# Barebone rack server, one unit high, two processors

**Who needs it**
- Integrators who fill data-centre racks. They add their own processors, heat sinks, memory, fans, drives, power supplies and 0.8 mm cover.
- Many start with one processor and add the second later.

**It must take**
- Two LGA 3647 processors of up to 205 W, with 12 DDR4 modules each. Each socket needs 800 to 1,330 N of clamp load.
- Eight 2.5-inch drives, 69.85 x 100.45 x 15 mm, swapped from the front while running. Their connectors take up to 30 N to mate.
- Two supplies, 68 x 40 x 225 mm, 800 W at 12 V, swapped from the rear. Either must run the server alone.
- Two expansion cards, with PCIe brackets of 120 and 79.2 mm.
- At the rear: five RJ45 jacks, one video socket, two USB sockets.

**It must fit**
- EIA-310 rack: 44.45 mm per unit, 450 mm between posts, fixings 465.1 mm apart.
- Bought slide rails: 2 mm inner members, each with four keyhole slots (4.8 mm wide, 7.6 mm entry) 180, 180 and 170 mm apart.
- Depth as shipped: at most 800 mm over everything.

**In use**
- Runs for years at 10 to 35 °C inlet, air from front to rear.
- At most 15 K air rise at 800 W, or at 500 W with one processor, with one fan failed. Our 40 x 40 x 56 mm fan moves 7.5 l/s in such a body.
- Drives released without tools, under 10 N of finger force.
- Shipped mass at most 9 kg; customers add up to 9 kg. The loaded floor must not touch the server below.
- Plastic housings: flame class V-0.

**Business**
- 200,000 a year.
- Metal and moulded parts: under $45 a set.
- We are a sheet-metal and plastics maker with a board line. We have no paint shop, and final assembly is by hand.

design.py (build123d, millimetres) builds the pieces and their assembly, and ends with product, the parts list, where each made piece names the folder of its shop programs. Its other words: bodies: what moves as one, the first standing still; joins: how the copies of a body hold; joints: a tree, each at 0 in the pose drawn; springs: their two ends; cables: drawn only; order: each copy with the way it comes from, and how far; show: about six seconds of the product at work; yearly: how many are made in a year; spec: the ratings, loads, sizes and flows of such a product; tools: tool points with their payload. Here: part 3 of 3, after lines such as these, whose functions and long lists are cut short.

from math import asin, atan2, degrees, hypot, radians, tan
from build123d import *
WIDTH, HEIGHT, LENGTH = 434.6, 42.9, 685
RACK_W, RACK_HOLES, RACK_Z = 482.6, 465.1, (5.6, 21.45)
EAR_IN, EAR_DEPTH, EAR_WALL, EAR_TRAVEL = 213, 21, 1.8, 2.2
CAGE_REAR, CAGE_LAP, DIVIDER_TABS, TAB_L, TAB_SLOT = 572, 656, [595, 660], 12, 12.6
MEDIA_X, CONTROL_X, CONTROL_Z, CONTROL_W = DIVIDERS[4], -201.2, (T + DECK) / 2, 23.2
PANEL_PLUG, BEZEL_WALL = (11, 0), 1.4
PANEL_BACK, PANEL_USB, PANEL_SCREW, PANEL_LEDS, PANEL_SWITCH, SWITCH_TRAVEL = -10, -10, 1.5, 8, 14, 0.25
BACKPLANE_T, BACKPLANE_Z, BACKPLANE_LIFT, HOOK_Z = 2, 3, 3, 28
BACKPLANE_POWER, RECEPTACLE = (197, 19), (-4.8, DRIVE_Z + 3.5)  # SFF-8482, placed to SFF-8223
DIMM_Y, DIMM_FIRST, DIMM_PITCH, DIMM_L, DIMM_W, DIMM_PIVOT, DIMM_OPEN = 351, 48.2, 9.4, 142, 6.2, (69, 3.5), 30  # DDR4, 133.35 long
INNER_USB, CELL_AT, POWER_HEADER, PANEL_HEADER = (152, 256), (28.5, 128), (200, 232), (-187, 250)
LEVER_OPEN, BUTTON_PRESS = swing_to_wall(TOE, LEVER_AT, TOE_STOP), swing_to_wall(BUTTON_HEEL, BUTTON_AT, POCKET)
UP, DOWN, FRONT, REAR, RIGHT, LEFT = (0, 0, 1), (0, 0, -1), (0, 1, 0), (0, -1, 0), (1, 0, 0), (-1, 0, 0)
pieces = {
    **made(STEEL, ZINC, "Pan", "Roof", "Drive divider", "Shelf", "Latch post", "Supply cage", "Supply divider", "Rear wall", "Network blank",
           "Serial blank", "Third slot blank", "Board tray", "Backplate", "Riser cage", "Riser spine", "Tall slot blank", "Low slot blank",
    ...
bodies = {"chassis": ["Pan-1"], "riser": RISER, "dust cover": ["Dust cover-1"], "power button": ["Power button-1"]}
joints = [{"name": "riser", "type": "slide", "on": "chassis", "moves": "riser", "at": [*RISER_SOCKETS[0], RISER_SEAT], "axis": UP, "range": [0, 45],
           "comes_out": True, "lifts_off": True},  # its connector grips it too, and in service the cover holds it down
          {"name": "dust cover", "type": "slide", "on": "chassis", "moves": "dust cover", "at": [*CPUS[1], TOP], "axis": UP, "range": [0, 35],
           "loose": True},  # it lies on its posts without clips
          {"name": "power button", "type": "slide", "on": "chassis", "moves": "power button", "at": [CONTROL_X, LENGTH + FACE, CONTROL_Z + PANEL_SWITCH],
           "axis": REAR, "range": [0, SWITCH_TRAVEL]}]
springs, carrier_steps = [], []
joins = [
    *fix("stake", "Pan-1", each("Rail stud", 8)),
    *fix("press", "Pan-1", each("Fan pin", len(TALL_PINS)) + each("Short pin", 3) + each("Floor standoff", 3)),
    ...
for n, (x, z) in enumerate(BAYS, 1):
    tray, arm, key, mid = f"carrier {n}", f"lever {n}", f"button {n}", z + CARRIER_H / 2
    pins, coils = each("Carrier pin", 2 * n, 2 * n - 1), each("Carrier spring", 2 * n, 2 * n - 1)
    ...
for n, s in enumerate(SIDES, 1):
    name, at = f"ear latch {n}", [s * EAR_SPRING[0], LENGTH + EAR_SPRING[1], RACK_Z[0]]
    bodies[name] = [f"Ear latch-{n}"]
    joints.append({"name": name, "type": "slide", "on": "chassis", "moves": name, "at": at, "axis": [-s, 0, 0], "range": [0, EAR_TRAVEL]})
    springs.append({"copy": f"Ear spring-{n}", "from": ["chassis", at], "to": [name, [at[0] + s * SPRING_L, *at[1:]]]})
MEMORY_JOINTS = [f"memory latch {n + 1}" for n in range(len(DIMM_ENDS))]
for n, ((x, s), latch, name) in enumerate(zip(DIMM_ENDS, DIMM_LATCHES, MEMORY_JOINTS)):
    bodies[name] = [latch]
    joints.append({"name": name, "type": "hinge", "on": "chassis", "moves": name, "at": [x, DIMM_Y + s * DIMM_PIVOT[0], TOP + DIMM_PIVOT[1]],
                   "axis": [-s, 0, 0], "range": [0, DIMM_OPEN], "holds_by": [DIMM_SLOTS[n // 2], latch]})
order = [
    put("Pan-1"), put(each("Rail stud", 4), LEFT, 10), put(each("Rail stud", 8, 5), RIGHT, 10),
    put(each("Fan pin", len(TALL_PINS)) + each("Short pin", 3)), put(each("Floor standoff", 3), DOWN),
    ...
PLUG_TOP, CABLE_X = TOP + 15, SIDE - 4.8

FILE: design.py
cables = [
    {"d": 6, "finish": "black rubber", "through": [["chassis", at, way] for at, way in (
        ([*POWER_HEADER, PLUG_TOP], UP), ([CABLE_X, 275, 22], FRONT), ([CABLE_X, 515, 22], FRONT),
        ([BACKPLANE_POWER[0], CAGE_REAR - BACKPLANE_T - 15, BACKPLANE_POWER[1]], FRONT))]},
    {"d": 4, "finish": "black rubber", "through": [["chassis", at, way] for at, way in (
        ([*PANEL_HEADER, PLUG_TOP], UP), ([-CABLE_X - 2, 285, 22], FRONT), ([-CABLE_X - 2, 560, 22], FRONT),
        ([CONTROL_X, LENGTH + PANEL_BACK - 5.6, CONTROL_Z + PANEL_PLUG[0]], FRONT))]},
]

product = {
    "name": "1U dual-socket rack server, barebone", "yearly": 200000,
    "pieces": pieces, "bodies": bodies, "joins": joins, "joints": joints, "springs": springs, "cables": cables, "order": order,
    "show": [{"move": {"button 2": BUTTON_PRESS}, "seconds": 0.4}, {"move": {"lever 2": LEVER_OPEN}, "seconds": 0.6},
             {"move": {"carrier 2": 100, "riser": 45, **dict.fromkeys(MEMORY_JOINTS, DIMM_OPEN)}, "seconds": 1.5},
             {"move": {"carrier 2": 0, "riser": 0, **dict.fromkeys(MEMORY_JOINTS, 0)}, "seconds": 1.5},
             {"move": {"lever 2": 0}, "seconds": 0.6}, {"move": {"button 2": 0}, "seconds": 0.4},
             {"move": {"power button": SWITCH_TRAVEL}, "seconds": 0.2}, {"light": True, "seconds": 0.8}],
    # watts and air are those of the server with its supplies, processors and fans fitted
    "spec": {"size": [RACK_W, LENGTH + EAR_DEPTH + 1, HEIGHT], "grams": 7500, "volts": 12, "watts": 800,
             "mates": [["Pan-1", "rack 19 1U"], ["Network jacks-1", "RJ45 jack"], ["Tall slot blank-1", "PCIe bracket"], ["Carrier-1", "drive 2.5 bay"]],
             "swap": {"pull": FRONT, "grip": "Carrier lever-1", "release": "button 1", "tools": False},
             "air": {"in": FRONT, "watts": 800, "rise": 15}},
}
